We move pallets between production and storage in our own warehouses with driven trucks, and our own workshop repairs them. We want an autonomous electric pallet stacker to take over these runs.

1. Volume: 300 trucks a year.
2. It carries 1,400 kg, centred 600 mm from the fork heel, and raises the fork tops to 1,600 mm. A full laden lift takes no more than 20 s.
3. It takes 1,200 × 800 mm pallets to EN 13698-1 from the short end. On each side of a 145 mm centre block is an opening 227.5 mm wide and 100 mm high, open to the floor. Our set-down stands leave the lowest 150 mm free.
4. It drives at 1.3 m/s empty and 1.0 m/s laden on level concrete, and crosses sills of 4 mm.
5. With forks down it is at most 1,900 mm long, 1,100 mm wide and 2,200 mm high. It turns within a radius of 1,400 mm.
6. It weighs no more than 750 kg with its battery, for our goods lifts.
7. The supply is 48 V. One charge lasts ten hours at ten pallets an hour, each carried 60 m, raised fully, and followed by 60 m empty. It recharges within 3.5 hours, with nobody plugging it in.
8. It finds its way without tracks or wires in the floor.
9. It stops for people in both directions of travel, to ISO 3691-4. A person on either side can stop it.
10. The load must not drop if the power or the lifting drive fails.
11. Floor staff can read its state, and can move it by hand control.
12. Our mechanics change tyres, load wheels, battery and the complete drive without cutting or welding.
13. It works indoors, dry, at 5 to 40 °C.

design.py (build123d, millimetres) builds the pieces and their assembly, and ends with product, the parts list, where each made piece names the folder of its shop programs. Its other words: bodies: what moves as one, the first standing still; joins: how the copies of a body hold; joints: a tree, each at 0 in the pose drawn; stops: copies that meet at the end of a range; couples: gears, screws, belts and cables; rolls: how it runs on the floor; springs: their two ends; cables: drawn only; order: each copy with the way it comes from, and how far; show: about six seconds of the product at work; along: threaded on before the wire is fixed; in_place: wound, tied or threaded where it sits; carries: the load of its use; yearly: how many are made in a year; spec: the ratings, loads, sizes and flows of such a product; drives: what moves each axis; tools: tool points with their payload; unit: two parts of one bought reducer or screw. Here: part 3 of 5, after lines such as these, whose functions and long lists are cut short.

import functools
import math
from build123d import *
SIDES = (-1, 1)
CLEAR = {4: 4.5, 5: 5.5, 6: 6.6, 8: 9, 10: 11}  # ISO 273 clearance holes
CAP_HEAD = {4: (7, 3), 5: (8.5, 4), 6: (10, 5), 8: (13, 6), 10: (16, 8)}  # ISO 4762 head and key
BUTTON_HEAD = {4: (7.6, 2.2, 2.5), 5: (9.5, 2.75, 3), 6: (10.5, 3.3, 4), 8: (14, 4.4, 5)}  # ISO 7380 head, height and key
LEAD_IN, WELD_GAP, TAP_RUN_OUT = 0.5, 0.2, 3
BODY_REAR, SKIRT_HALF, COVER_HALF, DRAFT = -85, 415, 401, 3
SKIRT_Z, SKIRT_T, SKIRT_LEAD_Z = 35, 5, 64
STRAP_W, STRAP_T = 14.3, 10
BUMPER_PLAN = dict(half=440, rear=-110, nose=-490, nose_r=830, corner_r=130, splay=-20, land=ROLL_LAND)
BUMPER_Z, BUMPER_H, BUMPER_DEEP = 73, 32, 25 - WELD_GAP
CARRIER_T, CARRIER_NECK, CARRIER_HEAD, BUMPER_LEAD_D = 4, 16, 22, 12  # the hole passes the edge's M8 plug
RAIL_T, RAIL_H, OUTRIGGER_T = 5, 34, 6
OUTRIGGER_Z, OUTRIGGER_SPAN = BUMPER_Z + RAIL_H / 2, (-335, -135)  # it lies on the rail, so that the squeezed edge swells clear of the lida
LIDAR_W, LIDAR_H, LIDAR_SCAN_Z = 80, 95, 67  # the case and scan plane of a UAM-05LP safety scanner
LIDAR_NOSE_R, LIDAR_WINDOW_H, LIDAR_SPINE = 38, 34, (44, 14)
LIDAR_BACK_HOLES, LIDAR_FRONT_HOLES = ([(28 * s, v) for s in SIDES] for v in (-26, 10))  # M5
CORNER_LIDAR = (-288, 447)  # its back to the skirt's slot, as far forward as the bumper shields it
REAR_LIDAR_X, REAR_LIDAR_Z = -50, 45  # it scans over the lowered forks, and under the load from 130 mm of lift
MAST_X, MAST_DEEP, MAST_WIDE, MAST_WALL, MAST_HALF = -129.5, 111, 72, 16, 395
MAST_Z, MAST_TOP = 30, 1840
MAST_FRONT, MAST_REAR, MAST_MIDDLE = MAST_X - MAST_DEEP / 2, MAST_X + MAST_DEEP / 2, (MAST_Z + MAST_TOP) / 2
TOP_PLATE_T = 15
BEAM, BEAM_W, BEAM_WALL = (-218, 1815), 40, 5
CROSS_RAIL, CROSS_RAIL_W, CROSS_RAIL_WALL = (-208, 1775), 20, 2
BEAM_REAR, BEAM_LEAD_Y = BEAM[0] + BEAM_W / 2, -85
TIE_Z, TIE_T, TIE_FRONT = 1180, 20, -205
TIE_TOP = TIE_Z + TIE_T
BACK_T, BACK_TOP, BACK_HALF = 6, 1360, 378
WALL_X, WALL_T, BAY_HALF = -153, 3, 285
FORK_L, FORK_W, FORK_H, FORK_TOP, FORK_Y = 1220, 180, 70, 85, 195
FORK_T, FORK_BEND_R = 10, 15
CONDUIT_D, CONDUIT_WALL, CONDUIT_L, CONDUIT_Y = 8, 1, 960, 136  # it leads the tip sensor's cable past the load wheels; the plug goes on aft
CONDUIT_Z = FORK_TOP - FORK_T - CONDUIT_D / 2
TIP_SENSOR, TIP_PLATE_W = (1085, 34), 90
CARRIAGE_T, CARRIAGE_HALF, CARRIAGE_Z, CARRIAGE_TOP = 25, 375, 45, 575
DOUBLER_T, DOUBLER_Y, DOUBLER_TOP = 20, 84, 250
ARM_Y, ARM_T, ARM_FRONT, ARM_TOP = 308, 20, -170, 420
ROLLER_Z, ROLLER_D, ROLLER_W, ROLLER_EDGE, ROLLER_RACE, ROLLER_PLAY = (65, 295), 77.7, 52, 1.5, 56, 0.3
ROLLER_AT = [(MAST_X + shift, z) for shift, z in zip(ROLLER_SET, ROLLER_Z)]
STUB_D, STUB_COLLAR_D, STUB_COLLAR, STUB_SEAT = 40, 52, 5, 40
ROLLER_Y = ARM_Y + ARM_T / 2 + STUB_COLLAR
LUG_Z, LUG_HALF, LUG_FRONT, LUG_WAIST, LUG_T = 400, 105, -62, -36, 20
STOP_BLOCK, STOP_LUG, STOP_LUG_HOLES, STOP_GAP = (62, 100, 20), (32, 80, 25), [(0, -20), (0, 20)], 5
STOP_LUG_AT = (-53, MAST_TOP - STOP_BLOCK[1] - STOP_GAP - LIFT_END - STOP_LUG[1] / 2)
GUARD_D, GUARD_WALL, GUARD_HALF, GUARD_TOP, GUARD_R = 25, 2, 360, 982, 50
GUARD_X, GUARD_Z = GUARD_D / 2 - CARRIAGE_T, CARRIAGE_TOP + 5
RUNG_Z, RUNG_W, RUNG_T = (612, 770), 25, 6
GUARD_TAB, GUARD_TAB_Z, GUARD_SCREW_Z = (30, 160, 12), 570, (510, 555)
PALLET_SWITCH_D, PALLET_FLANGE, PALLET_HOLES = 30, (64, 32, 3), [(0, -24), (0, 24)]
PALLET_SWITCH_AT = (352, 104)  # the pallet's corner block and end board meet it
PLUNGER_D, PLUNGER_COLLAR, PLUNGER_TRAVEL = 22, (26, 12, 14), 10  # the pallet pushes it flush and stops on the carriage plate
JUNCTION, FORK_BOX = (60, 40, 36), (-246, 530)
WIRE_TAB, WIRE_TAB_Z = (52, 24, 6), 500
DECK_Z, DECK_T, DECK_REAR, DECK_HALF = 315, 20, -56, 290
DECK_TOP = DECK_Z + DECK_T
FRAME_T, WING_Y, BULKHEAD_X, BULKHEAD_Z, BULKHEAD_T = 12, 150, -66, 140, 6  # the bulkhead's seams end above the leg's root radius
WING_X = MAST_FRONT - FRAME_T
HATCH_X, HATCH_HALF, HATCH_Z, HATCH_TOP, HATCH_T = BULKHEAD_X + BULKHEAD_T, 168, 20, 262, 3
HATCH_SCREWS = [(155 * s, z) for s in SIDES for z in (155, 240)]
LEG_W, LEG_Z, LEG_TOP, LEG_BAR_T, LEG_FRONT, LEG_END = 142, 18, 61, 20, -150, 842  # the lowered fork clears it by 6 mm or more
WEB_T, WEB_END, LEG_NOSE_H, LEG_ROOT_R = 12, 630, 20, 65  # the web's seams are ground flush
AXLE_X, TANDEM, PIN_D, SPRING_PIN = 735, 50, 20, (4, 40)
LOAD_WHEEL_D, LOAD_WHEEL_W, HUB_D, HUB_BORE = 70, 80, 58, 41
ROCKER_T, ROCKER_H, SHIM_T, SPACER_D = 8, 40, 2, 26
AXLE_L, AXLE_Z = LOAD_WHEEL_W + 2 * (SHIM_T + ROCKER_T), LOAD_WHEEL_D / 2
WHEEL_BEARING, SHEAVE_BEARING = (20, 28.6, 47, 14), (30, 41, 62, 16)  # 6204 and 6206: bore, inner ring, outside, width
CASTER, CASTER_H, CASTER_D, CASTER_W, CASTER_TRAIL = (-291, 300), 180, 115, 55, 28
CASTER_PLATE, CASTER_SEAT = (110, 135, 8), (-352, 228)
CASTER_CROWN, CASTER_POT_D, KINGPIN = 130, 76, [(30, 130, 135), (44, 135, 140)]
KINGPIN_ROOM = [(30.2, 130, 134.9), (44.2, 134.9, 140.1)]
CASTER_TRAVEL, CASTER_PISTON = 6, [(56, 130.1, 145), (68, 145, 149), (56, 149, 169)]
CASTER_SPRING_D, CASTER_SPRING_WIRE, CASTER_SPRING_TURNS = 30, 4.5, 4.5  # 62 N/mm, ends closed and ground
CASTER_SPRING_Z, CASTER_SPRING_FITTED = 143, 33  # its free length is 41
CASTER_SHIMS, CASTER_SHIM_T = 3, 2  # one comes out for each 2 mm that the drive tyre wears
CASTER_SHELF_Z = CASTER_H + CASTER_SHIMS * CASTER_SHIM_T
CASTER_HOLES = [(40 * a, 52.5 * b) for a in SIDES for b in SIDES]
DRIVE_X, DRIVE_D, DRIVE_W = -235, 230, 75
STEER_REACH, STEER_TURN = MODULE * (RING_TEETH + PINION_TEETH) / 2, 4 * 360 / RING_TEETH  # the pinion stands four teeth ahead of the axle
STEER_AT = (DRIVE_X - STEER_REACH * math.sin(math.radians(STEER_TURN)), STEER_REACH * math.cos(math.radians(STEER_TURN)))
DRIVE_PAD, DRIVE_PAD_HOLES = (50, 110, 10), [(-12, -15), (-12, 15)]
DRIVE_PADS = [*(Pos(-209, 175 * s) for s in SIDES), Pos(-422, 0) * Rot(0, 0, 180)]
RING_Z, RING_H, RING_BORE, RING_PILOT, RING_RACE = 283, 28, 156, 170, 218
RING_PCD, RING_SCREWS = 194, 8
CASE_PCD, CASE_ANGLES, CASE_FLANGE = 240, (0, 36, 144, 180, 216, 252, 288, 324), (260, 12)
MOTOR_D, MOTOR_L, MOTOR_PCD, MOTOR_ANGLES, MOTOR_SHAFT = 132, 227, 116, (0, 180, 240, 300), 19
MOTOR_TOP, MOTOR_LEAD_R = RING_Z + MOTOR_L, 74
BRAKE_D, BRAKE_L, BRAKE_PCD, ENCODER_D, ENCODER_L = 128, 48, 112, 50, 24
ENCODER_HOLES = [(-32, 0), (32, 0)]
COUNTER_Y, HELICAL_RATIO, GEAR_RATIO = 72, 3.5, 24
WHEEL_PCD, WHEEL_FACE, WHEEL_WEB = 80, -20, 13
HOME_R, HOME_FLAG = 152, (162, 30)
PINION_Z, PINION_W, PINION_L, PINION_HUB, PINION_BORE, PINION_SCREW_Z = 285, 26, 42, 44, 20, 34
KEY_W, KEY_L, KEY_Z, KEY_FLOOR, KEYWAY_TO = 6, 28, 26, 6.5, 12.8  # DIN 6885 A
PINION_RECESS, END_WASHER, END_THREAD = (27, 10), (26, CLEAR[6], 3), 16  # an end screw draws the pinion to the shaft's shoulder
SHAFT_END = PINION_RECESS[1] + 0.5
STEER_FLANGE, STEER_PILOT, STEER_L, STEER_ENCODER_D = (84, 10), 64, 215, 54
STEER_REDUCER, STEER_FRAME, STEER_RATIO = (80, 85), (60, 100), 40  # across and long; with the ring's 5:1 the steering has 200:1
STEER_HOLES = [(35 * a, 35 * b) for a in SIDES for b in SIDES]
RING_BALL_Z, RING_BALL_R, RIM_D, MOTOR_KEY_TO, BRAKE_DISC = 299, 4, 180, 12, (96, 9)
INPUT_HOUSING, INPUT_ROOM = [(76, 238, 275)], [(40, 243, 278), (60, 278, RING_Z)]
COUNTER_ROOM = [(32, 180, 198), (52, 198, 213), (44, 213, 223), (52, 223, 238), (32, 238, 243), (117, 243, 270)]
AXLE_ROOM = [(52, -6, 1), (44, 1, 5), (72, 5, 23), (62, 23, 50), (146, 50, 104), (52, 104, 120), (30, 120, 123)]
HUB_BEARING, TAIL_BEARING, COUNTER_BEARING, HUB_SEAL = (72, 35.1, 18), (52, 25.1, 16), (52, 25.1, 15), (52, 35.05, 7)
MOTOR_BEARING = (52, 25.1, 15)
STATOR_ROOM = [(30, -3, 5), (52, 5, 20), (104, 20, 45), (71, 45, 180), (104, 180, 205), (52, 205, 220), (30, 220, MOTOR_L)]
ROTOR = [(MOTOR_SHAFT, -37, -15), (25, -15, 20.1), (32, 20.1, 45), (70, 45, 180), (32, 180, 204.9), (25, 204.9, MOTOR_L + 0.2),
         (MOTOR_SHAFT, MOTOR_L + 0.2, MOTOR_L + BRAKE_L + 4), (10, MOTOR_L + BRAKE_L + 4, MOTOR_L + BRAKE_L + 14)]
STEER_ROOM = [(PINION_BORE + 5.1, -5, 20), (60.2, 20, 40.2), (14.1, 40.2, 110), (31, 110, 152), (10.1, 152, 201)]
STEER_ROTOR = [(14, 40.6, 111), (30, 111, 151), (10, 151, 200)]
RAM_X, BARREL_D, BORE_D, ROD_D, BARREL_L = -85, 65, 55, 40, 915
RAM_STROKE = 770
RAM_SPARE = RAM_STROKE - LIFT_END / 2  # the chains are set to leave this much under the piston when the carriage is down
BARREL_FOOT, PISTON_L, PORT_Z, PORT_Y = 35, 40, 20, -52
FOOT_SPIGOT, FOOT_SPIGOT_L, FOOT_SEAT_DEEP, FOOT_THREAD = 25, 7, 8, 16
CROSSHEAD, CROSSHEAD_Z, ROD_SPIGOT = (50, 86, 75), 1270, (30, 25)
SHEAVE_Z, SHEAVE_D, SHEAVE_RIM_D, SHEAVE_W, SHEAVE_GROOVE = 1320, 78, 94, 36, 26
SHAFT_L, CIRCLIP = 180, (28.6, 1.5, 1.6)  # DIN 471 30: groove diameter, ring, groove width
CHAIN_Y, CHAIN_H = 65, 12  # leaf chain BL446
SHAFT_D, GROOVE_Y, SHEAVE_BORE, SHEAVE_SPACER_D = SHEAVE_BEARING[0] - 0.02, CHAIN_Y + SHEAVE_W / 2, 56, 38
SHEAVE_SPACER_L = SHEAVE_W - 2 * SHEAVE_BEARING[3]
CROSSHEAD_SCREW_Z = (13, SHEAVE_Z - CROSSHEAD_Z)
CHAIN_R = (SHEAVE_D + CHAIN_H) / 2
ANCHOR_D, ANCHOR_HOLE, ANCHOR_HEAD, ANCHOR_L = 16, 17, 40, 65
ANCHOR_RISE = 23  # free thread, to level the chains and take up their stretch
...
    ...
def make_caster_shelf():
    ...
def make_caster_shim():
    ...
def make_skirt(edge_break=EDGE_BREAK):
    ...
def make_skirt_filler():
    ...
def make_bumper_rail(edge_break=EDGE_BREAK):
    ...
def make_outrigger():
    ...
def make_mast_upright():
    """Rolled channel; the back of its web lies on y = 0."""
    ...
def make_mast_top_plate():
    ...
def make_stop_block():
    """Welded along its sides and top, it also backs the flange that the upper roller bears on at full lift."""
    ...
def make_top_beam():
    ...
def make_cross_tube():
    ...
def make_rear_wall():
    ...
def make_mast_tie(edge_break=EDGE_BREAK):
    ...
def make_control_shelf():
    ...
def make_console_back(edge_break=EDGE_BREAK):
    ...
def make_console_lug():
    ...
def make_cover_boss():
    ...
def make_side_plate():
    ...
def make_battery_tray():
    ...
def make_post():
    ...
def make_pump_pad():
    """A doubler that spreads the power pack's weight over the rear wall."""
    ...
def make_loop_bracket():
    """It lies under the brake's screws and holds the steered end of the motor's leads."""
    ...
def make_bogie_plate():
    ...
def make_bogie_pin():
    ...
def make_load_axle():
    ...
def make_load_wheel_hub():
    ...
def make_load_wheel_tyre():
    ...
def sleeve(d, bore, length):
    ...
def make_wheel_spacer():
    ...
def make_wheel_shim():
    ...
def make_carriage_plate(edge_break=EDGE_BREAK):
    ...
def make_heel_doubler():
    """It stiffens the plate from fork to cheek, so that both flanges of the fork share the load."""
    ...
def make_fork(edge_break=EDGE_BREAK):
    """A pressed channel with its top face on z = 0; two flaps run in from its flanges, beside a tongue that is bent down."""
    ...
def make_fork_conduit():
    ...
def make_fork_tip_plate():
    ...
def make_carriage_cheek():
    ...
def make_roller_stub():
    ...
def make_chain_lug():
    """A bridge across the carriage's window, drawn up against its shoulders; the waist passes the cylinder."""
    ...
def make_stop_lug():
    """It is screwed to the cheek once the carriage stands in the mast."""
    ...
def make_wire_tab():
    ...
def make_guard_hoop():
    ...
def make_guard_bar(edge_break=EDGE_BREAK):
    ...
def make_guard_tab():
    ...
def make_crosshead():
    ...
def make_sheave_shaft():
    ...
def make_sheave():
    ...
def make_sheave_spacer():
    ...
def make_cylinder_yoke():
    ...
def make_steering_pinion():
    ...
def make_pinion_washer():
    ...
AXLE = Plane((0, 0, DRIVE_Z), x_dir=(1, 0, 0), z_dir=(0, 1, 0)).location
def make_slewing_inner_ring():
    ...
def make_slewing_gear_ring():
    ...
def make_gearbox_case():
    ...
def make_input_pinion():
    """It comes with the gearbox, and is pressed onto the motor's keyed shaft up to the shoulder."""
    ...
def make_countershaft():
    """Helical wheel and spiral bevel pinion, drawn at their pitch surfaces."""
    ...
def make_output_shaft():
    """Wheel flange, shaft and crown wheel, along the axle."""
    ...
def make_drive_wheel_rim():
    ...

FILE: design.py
def tyre(d, bore, width):
    with BuildPart() as tread:
        revolve(steps([(d, -width / 2, width / 2)], bore), Axis.Z)
        fillet(rims(tread, d), 6)
    return tread.part


def make_traction_stator():
    with BuildPart() as stator:
        Cylinder(MOTOR_D / 2, MOTOR_L, align=UP)
        rounds([(0, 0, -3)], INPUT_ROOM[-1][0] - 0.1, 3)
        with BuildSketch(Plane.XY.offset(60)):
            with PolarLocations(MOTOR_D / 2, 21, -150, 315):
                Rectangle(10, 4)  # cooling ribs
        extrude(amount=MOTOR_L - 80)
        with Locations((-MOTOR_LEAD_R + 2, 0, MOTOR_L - 70)):
            Box(18, 30, 50, align=UP)  # power socket
        revolve(steps(STATOR_ROOM), Axis.Z, mode=CUT)
        rounds([(*at, 0) for at in bolt_circle(MOTOR_PCD, MOTOR_ANGLES)], 8, 16, CUT)
        rounds([(*at, MOTOR_L - 15) for at in bolt_circle(BRAKE_PCD, 3)], 6, 15, CUT)
    return stator.part


def make_traction_rotor():
    with BuildPart() as rotor:
        revolve(steps(ROTOR), Axis.Z)
        chamfer(rims(rotor, MOTOR_SHAFT)[0], LEAD_IN)
        with Locations((0, 0, ROTOR[0][1] + 2), (0, 0, MOTOR_L + 1)):
            Box(MOTOR_KEY_TO, KEY_W, 18, align=(Align.MIN, Align.CENTER, Align.MIN))  # keys of pinion and brake
    return rotor.part


def make_brake_body():
    with BuildPart() as body:
        revolve(steps([(BRAKE_D, 0, BRAKE_L)], 36), Axis.Z)
        chamfer(rims(body, BRAKE_D)[1], 2)
        rounds([(0, 0, 0)], BRAKE_DISC[0] + 4, BRAKE_DISC[1] + 0.4, CUT)
        rounds([(*at, 0) for at in bolt_circle(BRAKE_PCD, 3)], CLEAR[6], BRAKE_L, CUT)
        rounds([(*at, BRAKE_L - 9) for at in ENCODER_HOLES], 4, 9, CUT)
    return body.part


def make_brake_disc():
    with BuildPart() as disc:
        revolve(steps([(BRAKE_DISC[0], 0.2, BRAKE_DISC[1] + 0.2), (34, BRAKE_DISC[1] + 0.2, 20)], MOTOR_SHAFT), Axis.Z)
        Box(MOTOR_KEY_TO + 0.3, KEY_W, BRAKE_L, align=(Align.MIN, Align.CENTER, Align.MIN), mode=CUT)
    return disc.part

def make_traction_encoder():
    with BuildPart() as encoder:
        with BuildSketch():
            SlotOverall(ENCODER_D + 28, 16)
            holes(ENCODER_HOLES, CLEAR[4])
        extrude(amount=EAR_T)
        Cylinder(ENCODER_D / 2, ENCODER_L, align=UP)
        Cylinder(16, ENCODER_L - 6, align=UP, mode=CUT)
    return encoder.part


def make_steering_motor():
    """Planetary reducer, servo motor and safety encoder; the flange's face lies on z = 0."""
    (reducer_d, reducer_l), (frame_w, frame_l) = STEER_REDUCER, STEER_FRAME
    with BuildPart() as motor:
        with BuildSketch():
            RectangleRounded(STEER_FLANGE[0], STEER_FLANGE[0], 6)
            holes(STEER_HOLES, CLEAR[6])
        extrude(amount=STEER_FLANGE[1])
        revolve(steps([(STEER_PILOT - 0.06, -5, 0), (reducer_d, 0, reducer_l), (STEER_ENCODER_D, reducer_l, STEER_L)]), Axis.Z)
        with BuildSketch(Plane.XY.offset(reducer_l)):
            RectangleRounded(frame_w, frame_w, 8)
        extrude(amount=frame_l)
        revolve(steps(STEER_ROOM), Axis.Z, mode=CUT)
    return motor.part


def make_steering_rotor():
    """Sun shaft, magnets and encoder shaft; the planets of the reducer's two stages are left out"""
    with BuildPart() as rotor:
        revolve(steps(STEER_ROTOR), Axis.Z)
    return rotor.part


def make_steering_shaft():
    """The reducer's planet carrier and keyed shaft; the pinion's underside lies on z = 0."""
    carrier = DECK_TOP - PINION_Z + 20.1
    with BuildPart() as shaft:
        revolve(steps([(PINION_BORE - 0.02, SHAFT_END, PINION_L), (PINION_BORE + 5, PINION_L, carrier), (60, carrier, carrier + 20)]), Axis.Z)
        chamfer(rims(shaft, PINION_BORE - 0.02)[0], LEAD_IN)
        rounds([(0, 0, SHAFT_END)], 6, END_THREAD, CUT)  # DIN 332 D M6
        with Locations(KEY_PLACE):
            add(make_pinion_key(), mode=CUT)
    return shaft.part


def make_pinion_key():
    with BuildPart() as key:
        with BuildSketch():
            SlotOverall(KEY_L, KEY_W)
        extrude(amount=KEY_W)
    return key.part


KEY_PLACE = facing((KEY_FLOOR, 0, KEY_Z), (1, 0, 0), (0, 0, 1))


# Bought casters, rollers and hydraulics

def make_caster_plate():
    """Top plate and pot; the piston's collar meets its two shoulders at the ends of the travel."""
    mouth, bore, (collar, low, high) = CASTER_CROWN + CASTER_TRAVEL + 0.5, CASTER_PISTON[0][0] + 0.2, CASTER_PISTON[1]
    low, high = low - CASTER_TRAVEL, high + CASTER_TRAVEL
    with BuildPart() as plate:
        with BuildSketch(Plane.XY.offset(CASTER_H)):
            RectangleRounded(*CASTER_PLATE[:2], 10)
            holes(CASTER_HOLES, CLEAR[10])
        extrude(amount=-CASTER_PLATE[2])
        rounds([(0, 0, mouth)], CASTER_POT_D, CASTER_H - mouth - 1)
        revolve(steps([(bore, mouth, low), (collar + 0.6, low, high), (bore, high, CASTER_SPRING_Z + CASTER_SPRING_FITTED)]), Axis.Z, mode=CUT)
    return plate.part


def make_caster_piston():
    """It holds the swivel bearing, and the spring stands in it."""
    with BuildPart() as piston:
        revolve(steps(CASTER_PISTON), Axis.Z)
        revolve(steps(KINGPIN_ROOM), Axis.Z, mode=CUT)
        rounds([(0, 0, CASTER_SPRING_Z)], CASTER_SPRING_D + CASTER_SPRING_WIRE + 1.5, CASTER_SPRING_FITTED, CUT)
    return piston.part


def make_caster_spring():
    with BuildPart() as spring:
        with BuildLine():
            coil = Helix(CASTER_SPRING_FITTED / CASTER_SPRING_TURNS, CASTER_SPRING_FITTED, CASTER_SPRING_D / 2)
        with BuildSketch(Plane(coil @ 0, z_dir=coil % 0)):
            Circle(CASTER_SPRING_WIRE / 2)
        sweep(path=coil, is_frenet=True)
        Box(2 * CASTER_SPRING_D, 2 * CASTER_SPRING_D, CASTER_SPRING_FITTED, align=UP, mode=Mode.INTERSECT)  # ground ends
    return spring.part


def make_caster_fork():
    axle_z = CASTER_D / 2
    cheek = [(-26, CASTER_CROWN), (36, CASTER_CROWN), (CASTER_TRAIL + 22, axle_z - 20, 16), (CASTER_TRAIL - 18, axle_z - 20, 16)]
    with BuildPart() as fork:
        extrude(Plane.XZ * outline(cheek), CASTER_W / 2 + 8, both=True)
        Box(2 * CASTER_D, CASTER_W + 1, CASTER_CROWN - 10, align=UP, mode=CUT)
        revolve(steps([(CASTER_POT_D, CASTER_CROWN - 10, CASTER_CROWN), *KINGPIN]), Axis.Z)
        rounds([facing((CASTER_TRAIL, -CASTER_W / 2 - 11, axle_z), (0, 1, 0))], PIN_D, CASTER_W + 22)
    return fork.part


def make_roller_hub():
    """Inner race and side roller; it stands on the stub's collar."""
    reach = MAST_HALF - MAST_WALL - ROLLER_PLAY - ROLLER_Y
    with BuildPart() as hub:
        revolve(steps([(ROLLER_RACE - 4, 0, 5), (ROLLER_RACE + 4, 5, ROLLER_W - 3), (ROLLER_RACE - 4, ROLLER_W - 3, reach - 3)]), Axis.Z)
        rounds([facing((-10, 0, reach - 7), (1, 0, 0))], 14, 20)
        rounds([(0, 0, 0)], STUB_D, STUB_SEAT + 0.5, CUT)
    return hub.part


def make_mast_roller():
    with BuildPart() as roller:
        revolve(steps([(ROLLER_D, 1, ROLLER_W + 1)], ROLLER_RACE - 3.8), Axis.Z)
        rounds([(0, 0, 4.95)], ROLLER_RACE + 4.1, ROLLER_W - 7.9, CUT)
        fillet(rims(roller, ROLLER_D), ROLLER_EDGE)
    return roller.part


def make_cylinder_barrel():
    with BuildPart() as barrel:
        revolve(steps([(FOOT_SPIGOT - 0.2, -FOOT_SPIGOT_L, 0), (BARREL_D, 0, BARREL_L - 25), (BARREL_D + 5, BARREL_L - 25, BARREL_L)]), Axis.Z)
        chamfer(rims(barrel, FOOT_SPIGOT - 0.2)[0], 2 * LEAD_IN)
        with BuildSketch(Plane.XZ):
            with Locations((0, PORT_Z)):
                RegularPolygon(15, 6)  # G3/8 port with the burst valve
        extrude(amount=-PORT_Y)
        gland = BARREL_FOOT + PISTON_L + RAM_STROKE
        revolve(steps([(8, PORT_Z - 5, BARREL_FOOT), (BORE_D, BARREL_FOOT, gland), (ROD_D + 0.1, gland, BARREL_L)]), Axis.Z, mode=CUT)
        rounds([facing((0, 0, PORT_Z), (0, -1, 0))], 7, -PORT_Y, CUT)
        rounds([facing((0, PORT_Y, PORT_Z), (0, 1, 0))], PORT_THREAD[0], PORT_DEEP, CUT)
        rounds([(0, 0, -FOOT_SPIGOT_L)], 10, FOOT_THREAD, CUT)
    return barrel.part


def make_cylinder_rod():
    shoulder, piston = CROSSHEAD_Z - DECK_TOP, BARREL_FOOT + RAM_SPARE + PISTON_L
    with BuildPart() as rod:
        revolve(steps([(BORE_D - 0.1, piston - PISTON_L, piston), (ROD_D, piston, shoulder), (ROD_SPIGOT[0] - 0.05, shoulder, shoulder + ROD_SPIGOT[1])]), Axis.Z)
        chamfer(rims(rod, ROD_SPIGOT[0] - 0.05)[1], 2 * LEAD_IN)
    return rod.part


def make_chain_anchor():
    with BuildPart() as anchor:
        Box(18, 26, ANCHOR_HEAD, align=UP)
        fillet(anchor.edges().filter_by(Axis.Y).group_by(Axis.Z)[-1], 6)
        rounds([facing((0, -16, ANCHOR_HEAD - 9), (0, 1, 0))], 5, 32)  # chain pin
        rounds([(0, 0, -ANCHOR_L)], ANCHOR_D, ANCHOR_L)
    return anchor.part


def make_circlip():
    with BuildPart() as ring:
        with BuildSketch():
            with Locations((0, 0.7)):
                Circle(CIRCLIP[0] / 2 + 2.8)
            with Locations((0, -CIRCLIP[0] / 2 - 1.5)):
                RectangleRounded(15, 7, 2)
            Circle(CIRCLIP[0] / 2, mode=CUT)
            Rectangle(4, CIRCLIP[0], align=(Align.CENTER, Align.MAX), mode=CUT)
            holes([(s * 4.7, -CIRCLIP[0] / 2 - 2.3) for s in SIDES], 2)
        extrude(amount=CIRCLIP[1])
    return ring.part


def make_pack_manifold():
    """Gear pump and valve block, about the middle of the block."""
    back, (wide, high, _) = WALL_X - PACK_PAD[2] - PACK[0], PACK_PAD
    with BuildPart() as block:
        with Locations((back, 0, 0)):
            Box(back + 60, wide, high, align=(Align.MAX, Align.CENTER, Align.CENTER))
        rounds([facing((VALVE[0], 0, 0), (0, -1, 0))], 36, -VALVE[1])  # lowering valve
        rounds([facing((25, 0, 0), (0, -1, 0))], 22, 65)  # relief valve
        rounds([facing((back, u, v), (-1, 0, 0)) for u, v in PACK_HOLES], 8, 16, CUT)
        rounds([facing((back, 0, 0), (-1, 0, 0))], 7, 30, CUT)
        rounds([facing((back, 0, 0), (-1, 0, 0))], PORT_THREAD[0], PORT_DEEP, CUT)  # G3/8 pressure port
        rounds([facing((*at, s * high / 2), (0, 0, -s)) for at in PACK_BOLTS for s in SIDES], 6, PACK_BOLT_L + 3, CUT)
    return block.part


def make_pack_motor():
    with BuildPart() as motor:
        Cylinder(PUMP_MOTOR[0] / 2, PUMP_MOTOR[1], align=UP)
        fillet(rims(motor, PUMP_MOTOR[0])[1], 10)
        with Locations((-PUMP_MOTOR[0] / 2, 0, GROMMET_Z - PACK[2] - PACK_PAD[1] / 2)):
            Box(20, 44, 30)  # terminal box
        rounds([(*at, -PACK_BOLT_L) for at in PACK_BOLTS], 6, PACK_BOLT_L)  # its two tie bolts are drawn as one with it
    return motor.part


def make_pack_tank():
    with BuildPart() as tank:
        with Locations((0, TANK_Y, -TANK[2])):
            Box(*TANK, align=UP)
        fillet(tank.edges() - tank.edges().group_by(Axis.Z)[-1], 10)
        rounds([FILLER], FILLER_D, FILLER_H)  # filler and breather, above the oil
        rounds([(*at, 0) for at in PACK_BOLTS], 6, PACK_BOLT_L)  # the screws of its neck flange are drawn as one with it
    return tank.part


def make_port_adaptor():
    """G3/8 stud with a bonded seal, and a G1/4 cone for the hose; the port's face is z = 0."""
    (stud, stud_l), (cone, cone_l), (flats, high) = PORT_THREAD, UNION_THREAD, ADAPTOR_HEX
    with BuildPart() as adaptor:
        revolve(steps([(stud, -stud_l, 0), (cone, 0, high + cone_l)]), Axis.Z)
        extrude(socket(flats, 0), high)
        rounds([(0, 0, -stud_l)], HOSE_BORE, stud_l + high + cone_l, CUT)
    return adaptor.part


def hose_end(*corners):
    """Union nut, neck and ferrule along corners (x, z); the port's face is z = 0."""
    start, seat = UNION_START, UNION_SEAT
    with BuildPart() as end:
        with BuildLine(Plane.XZ) as neck:
            FilletPolyline((0, seat), *corners, radius=2 * HOSE_NECK_D) if corners[1:] else Line((0, seat), *corners)
        with BuildSketch(Plane.XY.offset(seat)):
            Circle(HOSE_NECK_D / 2)
            Circle(HOSE_BORE / 2, mode=CUT)
        sweep(path=neck.wire())
        extrude(socket(UNION_NUT[0], start), UNION_NUT[1])
        revolve(steps([(UNION_THREAD[0], start, seat), (HOSE_BORE, seat, start + UNION_NUT[1])]), Axis.Z, mode=CUT)
        add(facing(neck.wire() @ 1, -(neck.wire() % 1)) * sleeve(FERRULE[0], HOSE_BORE, FERRULE[1]))
    return end.part


def make_straight_hose_end():
    return hose_end((0, PORT_Y - HOSE_Y))


def make_elbow_hose_end():
    reach = RAM_X - WALL_X + PACK_PAD[2]
    return hose_end((0, reach), (HOSE_END_L, reach))


# Bought electrics

def make_battery():
    deep, wide, high = BATTERY
    front = Plane.YZ.offset(-deep / 2)
    with BuildPart() as battery:
        with BuildSketch():
            RectangleRounded(deep, wide, 6)
        extrude(amount=high)
        chamfer(battery.edges().group_by(Axis.Z)[0], 3)  # it leads onto the runners
        with BuildSketch(front):
            with Locations((0, sum(BATTERY_SCREW_Z) / 2 - BATTERY_Z)):
                RectangleRounded(*BATTERY_FRONT, 6)
            with Locations(*[(y, z - BATTERY_Z) for y, z in BATTERY_SCREWS]):
                SlotOverall(BATTERY_SLOT_L, CLEAR[8], rotation=90, mode=CUT)
        extrude(amount=EAR_T)
        for s in SIDES:
            feet = [Vector(-deep / 2, s * HANDLE_Y, z) for z in HANDLE_Z]
            with BuildLine() as bow:
                FilletPolyline(feet[0], *(foot - Vector(HANDLE_REACH, 0) for foot in feet), feet[1], radius=HANDLE_D)
            with BuildSketch(front):
                with Locations((s * HANDLE_Y, HANDLE_Z[0])):
                    Circle(HANDLE_D / 2)
            sweep(path=bow.wire())
        with Locations(*[(0, s * 170, high) for s in SIDES]):
            Box(90, 40, 30, mode=CUT)  # sunken handles, to sling it off the table
        with Locations((-deep / 2, BATTERY_PLUG[0], BATTERY_PLUG[1] - BATTERY_Z)):
            Box(44, 54, 40, align=(Align.MAX, Align.CENTER, Align.MIN))  # keyed two-pole plug, drawn as one with the case
    return battery.part


def electrical_unit(size, fins=0):
    """A case on a flanged base, with so many cooling grooves in its face."""
    with BuildPart() as unit:
        extrude(unit_base(size), EAR_T)
        with BuildSketch():
            RectangleRounded(*size[:2], 3)
        extrude(amount=size[2])
        chamfer(unit.edges().group_by(Axis.Z)[-1], 1.5)
        if fins:
            with Locations((0, 0, size[2])):
                with GridLocations(10, 0, fins, 1):
                    Box(5, size[1] - 24, 12, mode=CUT)
    return unit.part


def make_contactor():
    wide, high, deep = CONTACTOR
    with BuildPart() as contactor:
        extrude(unit_base(CONTACTOR), EAR_T)
        Box(wide, high, deep / 2, align=UP)
        Cylinder(wide / 2 - 2, deep, align=UP)  # coil
        fillet(rims(contactor, wide - 4)[1], 3)
    return contactor.part


def make_safety_board():
    with BuildPart() as board:
        with BuildSketch():
            Rectangle(*BOARD[:2])
            holes(BOARD_HOLES, 4.3)
            holes(BOARD_PEGS, 3)  # pegs of the Micro-Fit 3.0 sockets
        extrude(amount=BOARD[2])
    return board.part


def make_obstacle_lidar():
    """It looks along +y; its system plug turns the two leads to the back or to one side."""
    half, sill, brow = LIDAR_W / 2, LIDAR_SCAN_Z - LIDAR_WINDOW_H / 2, LIDAR_SCAN_Z + LIDAR_WINDOW_H / 2
    with BuildPart() as lidar:
        extrude(outline(symmetric([(half, -half, 4), (half, half, LIDAR_NOSE_R)])), sill)
        revolve(Plane.XZ * outline([(0, sill), (half - 10, sill), (half - 3, brow), (half - 3, LIDAR_H, 3), (0, LIDAR_H)]), Axis.Z)  # window and cap
        with Locations((0, -half, 0)):
            Box(*LIDAR_SPINE, LIDAR_H - 4, align=(Align.CENTER, Align.MIN, Align.MIN))
        rounds([(*at, 0) for at in LIDAR_BACK_HOLES + LIDAR_FRONT_HOLES], 5, 12, CUT)
    return lidar.part


def make_navigation_lidar():
    with BuildPart() as lidar:
        with BuildSketch():
            RectangleRounded(*NAV_BODY[:2], 6)
        extrude(amount=NAV_BODY[2])
        rounds([(0, 0, -NAV_DOME[1])], *NAV_DOME)
        fillet(rims(lidar, NAV_DOME[0])[0], 5)
        rounds([(*at, 0) for at in NAV_HOLES], 4, 9, CUT)
    return lidar.part


def make_depth_camera():
    """Its back lies on z = 0."""
    with BuildPart() as camera:
        with BuildSketch():
            SlotOverall(CAMERA[2], CAMERA[1], rotation=90)
        extrude(amount=CAMERA[0])
        rounds([(0, v, CAMERA[0] - 1) for v in (-25, 0, 25)], 10, 1, CUT)
        rounds([(0, v, 0) for v in CAMERA_HOLES], 4, 9, CUT)
    return camera.part


def make_puck():
    with BuildPart() as puck:
        Cylinder(PUCK_D / 2, PUCK_H, align=UP)
        fillet(rims(puck, PUCK_D)[1], 6)
        rounds([(*at, 0) for at in PUCK_HOLES], 4, 9, CUT)
    return puck.part


def make_display():
    with BuildPart() as display:
        with BuildSketch():
            RectangleRounded(*DISPLAY[:2], 5)
        extrude(amount=DISPLAY[2])
        rounds([(*at, 0) for at in VESA], 4, 9, CUT)
    return display.part


def make_height_encoder():
    with BuildPart() as encoder:
        with BuildSketch():
            RectangleRounded(REEL_SIZE[0], REEL_SIZE[1] + 2 * EAR + 4, 3)
            holes(REEL_HOLES, CLEAR[6])
        extrude(amount=EAR_T)
        Box(*REEL_SIZE, align=UP)
        fillet(encoder.edges().filter_by(Axis.Y).group_by(Axis.Z)[-1].sort_by(Axis.X)[0], 20)
        rounds([(REEL_WIRE_X - REEL[0], 0, REEL_SIZE[2])], 10, 10)
    return encoder.part


def make_barrel_sensor():
    with BuildPart() as sensor:
        rounds([(0, 0, -SENSOR_L)], SENSOR_D, SENSOR_L)
        chamfer(rims(sensor, SENSOR_D), LEAD_IN)
    return sensor.part


def make_pallet_switch():
    """It is sunk in the carriage plate, whose front face is z = 0."""
    (long, wide, t), (collar, low, high) = PALLET_FLANGE, PLUNGER_COLLAR
    with BuildPart() as switch:
        with BuildSketch():
            SlotOverall(long, wide, rotation=90)
            holes(PALLET_HOLES, CLEAR[4])
        extrude(amount=-t)
        revolve(steps([(PALLET_SWITCH_D, -3 * t, CARRIAGE_T - 1)]), Axis.Z)
        revolve(steps([(collar + 0.4, low - PLUNGER_TRAVEL, high), (PLUNGER_D + 0.2, high, CARRIAGE_T)]), Axis.Z, mode=CUT)
    return switch.part


def make_pallet_plunger():
    with BuildPart() as plunger:
        revolve(steps([PLUNGER_COLLAR, (PLUNGER_D, PLUNGER_COLLAR[2], CARRIAGE_T + PLUNGER_TRAVEL)]), Axis.Z)
        fillet(rims(plunger, PLUNGER_D)[1], 3)
    return plunger.part


def make_battery_isolator():
    """It stands behind the side plate, whose face is z = 0; its key is taken out."""
    with BuildPart() as isolator:
        with BuildSketch(Plane.XY.offset(-SIDE_T)):
            RectangleRounded(*ISOLATOR[:2], 5)
        extrude(amount=-ISOLATOR[2])
        revolve(steps([(SWITCH_D, -SIDE_T, 8), (SWITCH_D - 4, 8, 12)]), Axis.Z)
        with Locations((0, 0, 12)):
            Box(4, 12, 16, mode=CUT)
    return isolator.part


def make_blanking_plug():
    with BuildPart() as plug:
        revolve(steps([(SWITCH_D, -14, 0), (29.5, 0, 2)]), Axis.Z)
        chamfer(rims(plug, 29.5)[1], 1)
    return plug.part


def panel_device(front):
    """A 22 mm device; front lists what stands before the panel, whose face is z = 0."""
    with BuildPart() as device:
        revolve(steps([(SWITCH_D - 2, -SWITCH_DEEP, -14), (SWITCH_D, -14, 0), *front]), Axis.Z)
        chamfer(device.edges().sort_by(Axis.Z)[-1], 1)
    return device.part


def make_key_switch():
    with BuildPart() as switch:
        add(panel_device([(29.5, 0, 5), (20, 5, 9)]))
        with Locations((0, 0, 9)):
            Box(2, 10, 12, mode=CUT)
    return switch.part


def make_stop_head():
    with BuildPart() as head:
        revolve(Plane.XZ * outline(STOP_HEAD), Axis.Z)
    return head.part


def on_rail(start, t, high):
    """A strip that follows the bumper rail, so far out from its face."""
    with BuildPart() as strip:
        extrude(Pos(0, 0, BUMPER_Z - high / 2) * band(BUMPER_DEEP - start - t, t, **BUMPER_PLAN), high)
    return strip.part


def carrier_tee():
    with BuildPart() as tee:
        add(on_rail(0, CARRIER_T / 2, CARRIER_NECK))
        add(on_rail(CARRIER_T / 2, CARRIER_T / 2, CARRIER_HEAD))
    return tee.part


def make_bumper_carrier():
    with BuildPart() as carrier:
        add(carrier_tee())
        rounds(sunk(BUMPER_PLACES, 1), CLEAR[4], CARRIER_T + 2, CUT)
        rounds(sunk([BUMPER_LEAD], 1), BUMPER_LEAD_D, CARRIER_T + 2, CUT)
    return carrier.part


def make_bumper():
    with BuildPart() as bumper:
        add(on_rail(0, BUMPER_DEEP, BUMPER_H))
        face = nose_line(square=True, **BUMPER_PLAN)
        rim = bumper.edges().filter_by(Axis.Z, reverse=True).filter_by(lambda e: face.distance_to(((e @ 0.5).X, (e @ 0.5).Y, 0)) < 0.1)
        fillet(rim, BUMPER_H / 2 - 2)
        add(carrier_tee(), mode=CUT)
        add(on_rail(CARRIER_T, 3, 10), mode=CUT)  # room for the screw heads
    return bumper.part


def make_signal_lamp():
    with BuildPart() as lamp:
        revolve(steps([(LAMP_FLANGE, -SHELL_T - LAMP_BACK, -SHELL_T - BOND), (LAMP_D - 0.2, -SHELL_T - BOND, -1)]), Axis.Z)
    return lamp.part


def make_cable_lug():
    barrel, bore, deep = CABLE_LUG_BARREL
    with BuildPart() as lug:
        with BuildSketch():
            with Locations((-CABLE_LUG_REACH / 2, 0)):
                SlotCenterToCenter(CABLE_LUG_REACH, CABLE_LUG_W)
            holes([(0, 0)], CLEAR[6])
        extrude(amount=CABLE_LUG_T)
        rounds([(-CABLE_LUG_REACH, 0, 0)], barrel, CABLE_LUG_L)
        rounds([(-CABLE_LUG_REACH, 0, CABLE_LUG_L - deep)], bore, deep, CUT)
    return lug.part


def grommet(hole, panel):
    with BuildPart() as ring:
        revolve(steps([(1.1 * hole, -2, 0), (hole, 0, panel), (1.2 * hole, panel, panel + 2)], hole - 6), Axis.Z)
    return ring.part


def make_tube_plug():
    bore = GUARD_D - 2 * GUARD_WALL
    with BuildPart() as plug:
        revolve(steps([(GUARD_D, -4, 0), (bore - 2, 0, 12)]), Axis.Z)
        rounds([(0, 0, z) for z in (3, 6, 9)], bore + 0.8, 1)  # ribs that the tube squeezes
        rounds([(0, 0, 0)], bore - 5, 12, CUT)
    return plug.part


def make_cable_gland():
    with BuildPart() as gland:
        revolve(steps([(GLAND_D, -GLAND_THREAD, GLAND_H)]), Axis.Z)
        fillet(rims(gland, GLAND_D)[1], 4)
        extrude(socket(GLAND_FLATS, 0), 5)
        extrude(socket(GLAND_FLATS, 10), 12)  # cap nut
        rounds([(0, 0, -GLAND_THREAD)], LOOP_CABLE_D, GLAND_THREAD + GLAND_H, CUT)
    return gland.part


def cable_clip(d, reach, screw):
    """Its screw hole is at the origin; the harness runs along y."""
    middle = (reach, d / 2 + CLIP_WALL)
    with BuildPart() as clip:
        with BuildSketch(Plane.XZ):
            with Locations(middle):
                Circle(middle[1])
            with Locations((-7, 0)):
                Rectangle(reach + 7, 2, align=Align.MIN)
            holes([middle], d + 0.4)
        extrude(amount=7, both=True)
        rounds([(0, 0, 0)], CLEAR[screw], 2, CUT)
    return clip.part


# Standard parts

def socket(key, top):
    with BuildSketch(Plane.XY.offset(top)) as sketch:
        RegularPolygon(key / 2, 6, major_radius=False)
    return sketch.sketch


@functools.cache
def cap_screw(d, length):
    head, key = CAP_HEAD[d]
    with BuildPart() as screw:
        revolve(steps([(d, -length, 0), (head, 0, d)]), Axis.Z)
        chamfer([rims(screw, d)[0], rims(screw, head)[1]], d / 10)
        extrude(socket(key, d), -0.55 * d, mode=CUT)
    return screw.part


@functools.cache
def button_screw(d, length):
    head, high, key = BUTTON_HEAD[d]
    with BuildPart() as screw:
        with BuildSketch(Plane.XZ):
            with BuildLine():
                Polyline((0.6 * key, high), (0, high), (0, -length), (d / 2, -length), (d / 2, 0), (head / 2, 0), (head / 2, 0.15 * high))
                RadiusArc((0.6 * key, high), (head / 2, 0.15 * high), 0.6 * head)
            make_face()
        revolve(axis=Axis.Z)
        extrude(socket(key, high), -0.6 * high, mode=CUT)
    return screw.part


def set_screw(d, length):
    with BuildPart() as screw:
        rounds([(0, 0, -length)], d, length)
        chamfer(rims(screw, d)[0], d / 6)
        extrude(socket(d / 2, 0), -d / 2, mode=CUT)
    return screw.part


def nut(d, flats, high):
    with BuildPart() as body:
        extrude(socket(flats, 0), high)
        Cylinder(d / 2, high, align=UP, mode=CUT)
    return body.part


def make_weld_nut():
    with BuildPart() as body:
        add(nut(6, *WELD_NUT))
        revolve(steps([(WELD_NUT_HOLE - 0.1, -0.7, 0)], 6), Axis.Z)  # centring collar
    return body.part


def make_spring_pin():
    """As fitted; free, it is 0.5 larger."""
    (d, length), down = SPRING_PIN, (Align.CENTER, Align.CENTER, Align.MAX)
    with BuildPart() as pin:
        Cylinder(d / 2, length, align=down)
        chamfer(rims(pin, d), 0.7, 0.35)
        Cylinder(d / 2 - 0.8, length, align=down, mode=CUT)
        Box(0.6, d, length, align=(Align.CENTER, Align.MAX, Align.MAX), mode=CUT)
    return pin.part


def make_standoff():
    with BuildPart() as standoff:
        extrude(socket(7, 0), STANDOFF_H)
        rounds([(0, 0, -6)], 4, 6)
        rounds([(0, 0, STANDOFF_H - 9)], 4, 9, CUT)
    return standoff.part


def inner_ring(bearing):
    return sleeve(bearing[1], bearing[0], bearing[3])


def outer_ring(bearing):
    return sleeve(bearing[2], bearing[1] + 0.1, bearing[3])


# Places

OVER = Rot(180, 0, 0)
DRIVE = Pos(DRIVE_X, 0, 0)
PINION_PLACE = Pos(*STEER_AT, PINION_Z) * Rot(0, 0, STEER_TURN - 90)
LOAD_WHEELS = [(AXLE_X + a * TANDEM, s * FORK_Y, AXLE_Z) for s in SIDES for a in SIDES]
ROLLERS = [facing((x, s * ROLLER_Y, z), (0, s, 0), (1, 0, 0)) for s in SIDES for x, z in ROLLER_AT]
SHEAVES = [facing((RAM_X, s * (CHAIN_Y - SHEAVE_W / 2), SHEAVE_Z), (0, s, 0)) for s in SIDES]
CASTERS = [Pos(CASTER[0], s * CASTER[1]) for s in SIDES]
ANCHORS = [(RAM_X + a * CHAIN_R, s * CHAIN_Y, z) for a, z in ((-1, TIE_TOP), (1, LUG_Z + LUG_T)) for s in SIDES]
LIDARS = [*(Pos(CORNER_LIDAR[0], s * CORNER_LIDAR[1], OUTRIGGER_Z + OUTRIGGER_T) * Rot(0, 0, 90 - s * (90 - DRAFT)) for s in SIDES),
          Pos(REAR_LIDAR_X, 0, REAR_LIDAR_Z) * Rot(0, 0, -90)]
PORTS = [facing((RAM_X, PORT_Y, DECK_TOP + PORT_Z), (0, -1, 0), (1, 0, 0)),
         facing((WALL_X - PACK_PAD[2], *PACK[1:]), (1, 0, 0), (0, cos(HOSE_TURN), -sin(HOSE_TURN)))]
PALLET_SWITCH = crosswise(-CARRIAGE_T) * Pos(PALLET_SWITCH_AT)
STOP_LUGS = [facing((STOP_LUG_AT[0], s * (ARM_Y + ARM_T / 2), STOP_LUG_AT[1]), (0, s, 0), (1, 0, 0)) for s in SIDES]
ARCH_CLIPS = [noseward(MAST_FRONT - WALL_T, ARCH_FOOT), noseward(DRIVE_X + ARCH_TAB_X, (ARCH_REACH, MOTOR_TOP + BRAKE_L + ARCH_CLIP_Z))]
SWITCH_TIP_X = ARM_FRONT - SENSOR_GAP
HOME_SWITCH = facing((DRIVE_X - HOME_R, 0, RING_Z + SENSOR_GAP), (0, 0, -1))
LOW_SWITCH = facing((SWITCH_TIP_X, ARM_Y - 5, LOW_SWITCH_Z), (1, 0, 0))
HIGH_SWITCH = facing((SWITCH_TIP_X, -ARM_Y, BEAM[1]), (1, 0, 0))
TIP_SENSORS = [facing((TIP_SENSOR[0] + SENSOR_L / 2, s * FORK_Y, TIP_SENSOR[1]), (1, 0, 0)) for s in SIDES]
SENSOR_NUTS = [HOME_SWITCH * Pos(0, 0, RING_Z + SENSOR_GAP - DECK_Z), LOW_SWITCH * Pos(0, 0, MAST_FRONT - SWITCH_TIP_X),
               HIGH_SWITCH * Pos(0, 0, BEAM_REAR - SWITCH_TIP_X), *sunk(TIP_SENSORS, SENSOR_L / 2 - FORK_T)]
SWITCHES = [facing((SWITCH_X, -SIDE_Y, z), (0, -1, 0), (1, 0, 0)) for z in (*SWITCH_Z, ISOLATOR_Z)]
ISOLATOR_PLACE = facing((SWITCH_X, SIDE_Y, ISOLATOR_Z), (0, 1, 0), (-1, 0, 0))
CHARGER = facing((SWITCH_X, SIDE_Y, CHARGE_Z), (0, 1, 0), (-1, 0, 0))
POLES = [CHARGER * Pos(0, s * CONTACT_PITCH / 2) for s in SIDES]
SCREEN_BACK = crosswise(MAST_FRONT) * Pos(0, SCREEN_Z)

CLIPS = [facing(at, (-1, 0, 0), (0, 1, 0)) for at in (*((MAST_FRONT, HARNESS_Y - CLIP_REACH, z) for z in CLIP_Z), (MAST_FRONT - BACK_T, *LOW_CLIP))]


def on_axle(at, start):
    """On a cross axle through a point, so far along it."""
    return facing(at, (0, 1, 0), (1, 0, 0)) * Pos(0, 0, start)


def copies(piece, places):
    return [place * piece for place in places]


if __name__ == "__main__":
    legs = [(AXLE_X, s * FORK_Y, AXLE_Z) for s in SIDES]
    wheel_bearings = [on_axle(at, y) for at in LOAD_WHEELS for y in (-LOAD_WHEEL_W / 2, LOAD_WHEEL_W / 2 - WHEEL_BEARING[3])]
    sheave_bearings = [place * Pos(0, 0, z) for place in SHEAVES for z in (0, SHEAVE_W - SHEAVE_BEARING[3])]
    caster_axles = [place * on_axle((CASTER_TRAIL, 0, CASTER_D / 2), 0) for place in CASTERS]
    spring_pins = [Pos(x, y + s * (AXLE_L - ROCKER_T) / 2, z + ROCKER_H / 2) for x, y, z in LOAD_WHEELS for s in SIDES]
    spring_pins += [Pos(x, y - (LEG_W - LEG_BAR_T) / 2, LEG_Z + SPRING_PIN[1] + 2) for x, y, z in legs]
    bosses = sunk(COVER_PLACES + CONSOLE_PLACES, SHELL_T + BOSS_L)
    washers = sunk(COVER_PLACES, RECESS_DEEP) + CONSOLE_PLACES
    lug_y = bosses[-1].position.Y - BOSS_D * sin(DRAFT) * 0.75 - CONSOLE_LUG[2] / 2
    assembly = Compound(children=[
        Pos(0, 0, DECK_Z) * make_deck(),  # Deck-1
        *copies(make_drive_pad(), sunk(DRIVE_PADS, -DECK_TOP)),  # Drive pad
        *copies(make_leg_bar(), [lengthwise(s * FORK_Y + a * (LEG_W - LEG_BAR_T) / 2, LEG_BAR_T) for s in SIDES for a in SIDES]),  # Leg bar
        *copies(make_leg_web(), [Pos(LEG_FRONT, s * FORK_Y, LEG_TOP - WEB_T) for s in SIDES]),  # Leg web
        *copies(make_leg_floor(), [Pos(BULKHEAD_X, s * FORK_Y, LEG_Z) for s in SIDES]),  # Leg floor
        *copies(make_leg_nose(), [crosswise(LEG_END - FRAME_T) * Pos(s * FORK_Y, (LEG_Z + LEG_TOP) / 2) for s in SIDES]),  # Leg nose
        *copies(make_foot_plate(), [level(LEG_Z, FRAME_T, s) for s in SIDES]),  # Foot plate
        *copies(make_wing_plate(), [crosswise(WING_X + FRAME_T) * Rot(0, 180, 0), crosswise(WING_X)]),  # Wing plate
        crosswise(BULKHEAD_X) * make_bulkhead(),  # Bulkhead-1
        *copies(make_caster_shelf(), [level(CASTER_SHELF_Z, FRAME_T, s) for s in SIDES]),  # Caster shelf
        Pos() * make_skirt(),  # Skirt-1
        *copies(button_screw(8, 12), SKIRT_SCREWS),  # Skirt screw
        *copies(make_skirt_filler(), [crosswise(BODY_REAR - STRAP_T) * Pos(s * (MAST_HALF + STRAP_W / 2), (SKIRT_Z + DECK_TOP) / 2) for s in SIDES]),  # Skirt filler
        Pos() * make_bumper_rail(),  # Bumper rail-1
        *copies(make_outrigger(), [level(OUTRIGGER_Z, OUTRIGGER_T, s) for s in SIDES]),  # Outrigger
        *copies(make_mast_upright(), [Pos(MAST_X, s * MAST_HALF, MAST_MIDDLE) * Rot(90 + 90 * s, 0, 0) for s in SIDES]),  # Mast upright
        *copies(make_mast_top_plate(), [lengthwise(s * (MAST_HALF + TOP_PLATE_T / 2), TOP_PLATE_T) for s in SIDES]),  # Mast top plate
        *copies(make_stop_block(), [crosswise(MAST_REAR) * Pos(s * (MAST_HALF - MAST_WIDE + STOP_BLOCK[0] / 2), MAST_TOP - STOP_BLOCK[1] / 2) for s in SIDES]),  # Stop block
        Pos(BEAM[0], 0, BEAM[1]) * make_top_beam(),  # Top beam-1
        Pos(CROSS_RAIL[0], 0, CROSS_RAIL[1]) * make_cross_tube(),  # Cross tube-1
        Pos() * make_rear_wall(),  # Rear wall-1
        Pos(0, 0, TIE_Z) * make_mast_tie(),  # Mast tie-1
        Pos(0, 0, TIE_Z) * make_control_shelf(),  # Control shelf-1
        crosswise(MAST_FRONT - BACK_T) * make_console_back(),  # Console back-1
        *copies(button_screw(5, 12), [noseward(MAST_FRONT - BACK_T, at) for at in BACK_SCREWS]),  # Console back screw
        *copies(make_console_lug(), [lengthwise(s * lug_y, CONSOLE_LUG[2]) * Pos(MAST_FRONT - BACK_T, CONSOLE_SCREW[1]) for s in SIDES]),  # Console lug
        *copies(make_side_plate(), [lengthwise(s * (SIDE_Y - SIDE_T / 2), SIDE_T) for s in SIDES]),  # Side plate
        *copies(make_cover_boss(), bosses),  # Cover boss
        Pos(0, 0, TRAY_TOP) * make_battery_tray(),  # Battery tray-1
        *copies(make_weld_nut(), pattern(RUNNERS, RUNNER_HOLES, TRAY_TOP - TRAY_T, OVER)
                + [place * Pos(0, 0, -t) * OVER for place, t in zip(ARCH_CLIPS, (WALL_T, ARCH_RING[2]))]),  # Weld nut
        *copies(make_post(), [crosswise(POST_X) * Pos(s * POST_Y, 0) for s in SIDES]),  # Post

        *copies(make_bogie_plate(), [on_axle(at, y) for at in legs for y in (-AXLE_L / 2, AXLE_L / 2 - ROCKER_T)]),  # Bogie plate
        *copies(make_bogie_pin(), [on_axle(at, -LEG_W / 2) for at in legs]),  # Bogie pin
        *copies(make_load_axle(), [on_axle(at, -AXLE_L / 2) for at in LOAD_WHEELS]),  # Load axle
        *copies(make_load_wheel_hub(), [on_axle(at, -LOAD_WHEEL_W / 2) for at in LOAD_WHEELS]),  # Load wheel hub
        *copies(make_load_wheel_tyre(), [on_axle(at, -LOAD_WHEEL_W / 2) for at in LOAD_WHEELS]),  # Load wheel tyre
        *copies(inner_ring(WHEEL_BEARING), wheel_bearings),  # Wheel bearing inner ring
        *copies(outer_ring(WHEEL_BEARING), wheel_bearings),  # Wheel bearing outer ring
        *copies(make_wheel_spacer(), [on_axle(at, WHEEL_BEARING[3] - LOAD_WHEEL_W / 2) for at in LOAD_WHEELS]),  # Wheel spacer
        *copies(make_wheel_shim(), [on_axle(at, y) for at in LOAD_WHEELS for y in (-LOAD_WHEEL_W / 2 - SHIM_T, LOAD_WHEEL_W / 2)]),  # Wheel shim
        *copies(make_spring_pin(), spring_pins),  # Spring pin
        *copies(make_caster_shim(), [place * Pos(0, 0, CASTER_H + k * CASTER_SHIM_T) for place in CASTERS for k in range(CASTER_SHIMS)]),  # Caster shim
        *copies(make_caster_plate(), CASTERS),  # Caster top plate
        *copies(make_caster_spring(), sunk(CASTERS, -CASTER_SPRING_Z)),  # Caster spring
        *copies(make_caster_piston(), CASTERS),  # Caster piston
        *copies(make_caster_fork(), CASTERS),  # Caster fork
        *copies(sleeve(CASTER_D - 25, PIN_D + 0.1, CASTER_W), sunk(caster_axles, CASTER_W / 2)),  # Caster wheel
        *copies(tyre(CASTER_D, CASTER_D - 25, CASTER_W - 1), caster_axles),  # Caster tyre
        *copies(cap_screw(10, 25), pattern(CASTERS, CASTER_HOLES, CASTER_H - CASTER_PLATE[2], OVER)),  # Caster screw

        Pos(0, 0, DECK_Z) * make_drive_plate(),  # Drive plate-1
        *copies(cap_screw(10, 30), pattern(DRIVE_PADS, DRIVE_PAD_HOLES, DECK_Z, OVER)),  # Drive plate screw
        DRIVE * make_slewing_inner_ring(),  # Slewing inner ring-1
        DRIVE * make_slewing_gear_ring(),  # Slewing gear ring-1
        *copies(cap_screw(10, 35), pattern([DRIVE], bolt_circle(RING_PCD, RING_SCREWS), DECK_TOP)),  # Slewing ring screw
        DRIVE * make_gearbox_case(),  # Gearbox case-1
        *copies(cap_screw(10, 30), pattern([DRIVE], bolt_circle(CASE_PCD, CASE_ANGLES), RING_Z - CASE_FLANGE[1], OVER)),  # Gearbox screw
        DRIVE * make_input_pinion(),  # Gearbox input pinion-1
        DRIVE * Pos(0, COUNTER_Y) * make_countershaft(),  # Gearbox countershaft-1
        DRIVE * AXLE * make_output_shaft(),  # Gearbox output shaft-1
        *copies(sleeve(*COUNTER_BEARING), [Pos(DRIVE_X, COUNTER_Y, COUNTER_ROOM[k][1]) for k in (1, 3)]),  # Gearbox countershaft bearing
        DRIVE * AXLE * Pos(0, 0, AXLE_ROOM[2][1]) * sleeve(*HUB_BEARING),  # Gearbox hub bearing-1
        DRIVE * AXLE * Pos(0, 0, AXLE_ROOM[5][1]) * sleeve(*TAIL_BEARING),  # Gearbox tail bearing-1
        DRIVE * AXLE * Pos(0, 0, AXLE_ROOM[0][1]) * sleeve(*HUB_SEAL),  # Gearbox lip seal-1
        DRIVE * AXLE * make_drive_wheel_rim(),  # Drive wheel rim-1
        DRIVE * AXLE * tyre(DRIVE_D, RIM_D, DRIVE_W),  # Drive wheel tyre-1
        *copies(cap_screw(10, 25), pattern([DRIVE * AXLE], bolt_circle(WHEEL_PCD, 5), WHEEL_FACE - WHEEL_WEB, OVER)),  # Wheel screw
        crosswise(HATCH_X) * make_wheel_hatch(),  # Wheel hatch-1
        *copies(button_screw(5, 8), pattern([crosswise(HATCH_X)], HATCH_SCREWS, HATCH_T)),  # Hatch screw
        Pos(DRIVE_X, 0, RING_Z) * make_traction_stator(),  # Traction stator-1
        Pos(DRIVE_X, 0, RING_Z) * make_traction_rotor(),  # Traction rotor-1
        *copies(sleeve(*MOTOR_BEARING), [Pos(DRIVE_X, 0, RING_Z + STATOR_ROOM[k][1]) for k in (1, 5)]),  # Traction motor bearing
        *copies(cap_screw(8, 25), pattern([DRIVE], bolt_circle(MOTOR_PCD, MOTOR_ANGLES), RING_Z - CASE_FLANGE[1], OVER)),  # Motor screw
        Pos(DRIVE_X, 0, MOTOR_TOP) * make_brake_body(),  # Brake body-1
        Pos(DRIVE_X, 0, MOTOR_TOP) * make_brake_disc(),  # Brake disc-1
        Pos(DRIVE_X, 0, MOTOR_TOP + BRAKE_L) * make_loop_bracket(),  # Loop bracket-1
        *copies(cap_screw(6, 65), pattern([DRIVE], bolt_circle(BRAKE_PCD, 3), MOTOR_TOP + BRAKE_L + ARCH_RING[2])),  # Brake screw
        *copies(cable_clip(ARCH_D, ARCH_REACH, 6), ARCH_CLIPS),  # Loop clip
        *copies(button_screw(6, 10), sunk(ARCH_CLIPS, -2)),  # Loop clip screw
        Pos(DRIVE_X, 0, MOTOR_TOP + BRAKE_L) * make_traction_encoder(),  # Traction encoder-1
        Pos(DRIVE_X, 0, RING_Z + ROTOR[-1][1]) * sleeve(30, ROTOR[-1][0], 10),  # Encoder magnet ring-1
        *copies(cap_screw(4, 10), pattern([DRIVE], ENCODER_HOLES, MOTOR_TOP + BRAKE_L + EAR_T)),  # Encoder screw
        Pos(*STEER_AT, DECK_TOP) * make_steering_motor(),  # Steering motor-1
        Pos(*STEER_AT, DECK_TOP) * make_steering_rotor(),  # Steering rotor-1
        PINION_PLACE * make_steering_shaft(),  # Steering motor shaft-1
        PINION_PLACE * KEY_PLACE * make_pinion_key(),  # Pinion key-1
        PINION_PLACE * make_steering_pinion(),  # Steering pinion-1
        PINION_PLACE * Pos(0, 0, PINION_RECESS[1] - END_WASHER[2]) * make_pinion_washer(),  # Pinion washer-1
        PINION_PLACE * Pos(0, 0, PINION_RECESS[1] - END_WASHER[2]) * OVER * cap_screw(6, 16),  # Pinion end screw-1
        PINION_PLACE * facing((KEY_FLOOR + KEY_W + 8, 0, PINION_SCREW_Z), (1, 0, 0)) * set_screw(5, 8),  # Pinion set screw-1
        *copies(cap_screw(6, 20), pattern([Pos(STEER_AT)], STEER_HOLES, DECK_TOP + STEER_FLANGE[1])),  # Steering motor screw

        crosswise(-CARRIAGE_T) * make_carriage_plate(),  # Carriage plate-1
        *copies(make_heel_doubler(), [crosswise(-CARRIAGE_T) * Rot(0, 180, 0), crosswise(-CARRIAGE_T - DOUBLER_T)]),  # Heel doubler
        *copies(make_fork(), [Pos(0, s * FORK_Y, FORK_TOP) for s in SIDES]),  # Fork
        *copies(make_fork_conduit(), [crosswise(0) * Pos(s * CONDUIT_Y, CONDUIT_Z) for s in SIDES]),  # Fork conduit
        *copies(make_fork_tip_plate(), [crosswise(TIP_SENSOR[0]) * Pos(s * FORK_Y, 0) for s in SIDES]),  # Fork tip plate
        *copies(make_carriage_cheek(), [lengthwise(s * ARM_Y, ARM_T) for s in SIDES]),  # Carriage cheek
        *copies(make_roller_stub(), sunk(ROLLERS, STUB_COLLAR)),  # Roller stub
        *copies(make_roller_hub(), ROLLERS),  # Mast roller hub
        *copies(make_mast_roller(), ROLLERS),  # Mast roller
        Pos(0, 0, LUG_Z) * make_chain_lug(),  # Chain lug-1
        *copies(make_stop_lug(), STOP_LUGS),  # Stop lug
        *copies(cap_screw(10, 40), pattern(STOP_LUGS, STOP_LUG_HOLES, STOP_LUG[2])),  # Stop lug screw
        Pos(0, REEL[1], WIRE_TAB_Z) * make_wire_tab(),  # Wire tab-1
        Pos(GUARD_X, 0, GUARD_Z) * make_guard_hoop(),  # Guard hoop-1
        *copies(make_tube_plug(), [Pos(GUARD_X, s * GUARD_HALF, GUARD_Z) for s in SIDES]),  # Tube plug
        *copies(make_guard_bar(), [crosswise(GUARD_X) * Pos(0, z) for z in RUNG_Z]),  # Guard bar
        *copies(make_guard_tab(), [crosswise(-CARRIAGE_T - GUARD_TAB[2]) * Pos(s * GUARD_HALF, GUARD_TAB_Z) for s in SIDES]),  # Guard tab
        *copies(cap_screw(8, 25), [noseward(-CARRIAGE_T - GUARD_TAB[2], at) for at in GUARD_SCREWS]),  # Guard screw
        *copies(make_barrel_sensor(), TIP_SENSORS),  # Fork tip sensor
        PALLET_SWITCH * make_pallet_switch(),  # Pallet switch-1
        PALLET_SWITCH * make_pallet_plunger(),  # Pallet switch plunger-1
        *copies(button_screw(4, 10), pattern([PALLET_SWITCH], PALLET_HOLES, -PALLET_FLANGE[2], OVER)),  # Pallet switch screw
        *copies(electrical_unit(JUNCTION), [noseward(-CARRIAGE_T, FORK_BOX), noseward(BEAM_REAR, (0, HEAD_BOX_Z))]),  # Junction box
        *copies(cap_screw(4, 8), [noseward(x - EAR_T, at) for x, points in ((-CARRIAGE_T, FORK_BOX_SCREWS), (BEAM_REAR, HEAD_BOX_SCREWS)) for at in points]),  # Junction box screw

        Pos(RAM_X, 0, DECK_TOP) * make_cylinder_barrel(),  # Cylinder barrel-1
        Pos(RAM_X, 0, DECK_TOP) * make_cylinder_rod(),  # Cylinder rod-1
        Pos(RAM_X, 0, DECK_Z) * OVER * cap_screw(10, 25),  # Cylinder screw-1
        Pos(RAM_X, 0, TIE_TOP) * make_cylinder_yoke(),  # Cylinder yoke-1
        *copies(cap_screw(8, 25), pattern([Pos(RAM_X, 0)], CLAMP_HOLES, TIE_TOP + CLAMP_T)),  # Yoke screw
        Pos(RAM_X, 0, CROSSHEAD_Z) * make_crosshead(),  # Crosshead-1
        *copies(set_screw(8, 10), [facing((RAM_X + SHAFT_D / 2 + 10, 0, CROSSHEAD_Z + z), (1, 0, 0)) for z in CROSSHEAD_SCREW_Z]),  # Crosshead set screw
        on_axle((RAM_X, 0, SHEAVE_Z), 0) * make_sheave_shaft(),  # Sheave shaft-1
        *copies(make_sheave(), SHEAVES),  # Sheave
        *copies(inner_ring(SHEAVE_BEARING), sheave_bearings),  # Sheave bearing inner ring
        *copies(outer_ring(SHEAVE_BEARING), sheave_bearings),  # Sheave bearing outer ring
        *copies(make_sheave_spacer(), [place * Pos(0, 0, z) for place in SHEAVES for z in (-SHEAVE_SPACER_L, SHEAVE_BEARING[3])]),  # Sheave spacer
        *copies(make_circlip(), sunk(SHEAVES, -SHEAVE_W)),  # Circlip
        *copies(make_chain_anchor(), [Pos(x, y, z + ANCHOR_RISE) for x, y, z in ANCHORS]),  # Chain anchor
        *copies(nut(ANCHOR_D, *ANCHOR_NUT), [Pos(x, y, z - LUG_T) * Rot(180, 0, 90) for x, y, z in ANCHORS]),  # Anchor nut
        *copies(nut(ANCHOR_D, *LOCK_NUT), [Pos(at) * Rot(0, 0, 90) for at in ANCHORS]),  # Anchor lock nut
        crosswise(WALL_X - PACK_PAD[2]) * Pos(*PACK[1:]) * make_pump_pad(),  # Pump pad-1
        Pos(PACK) * make_pack_manifold(),  # Pump manifold-1
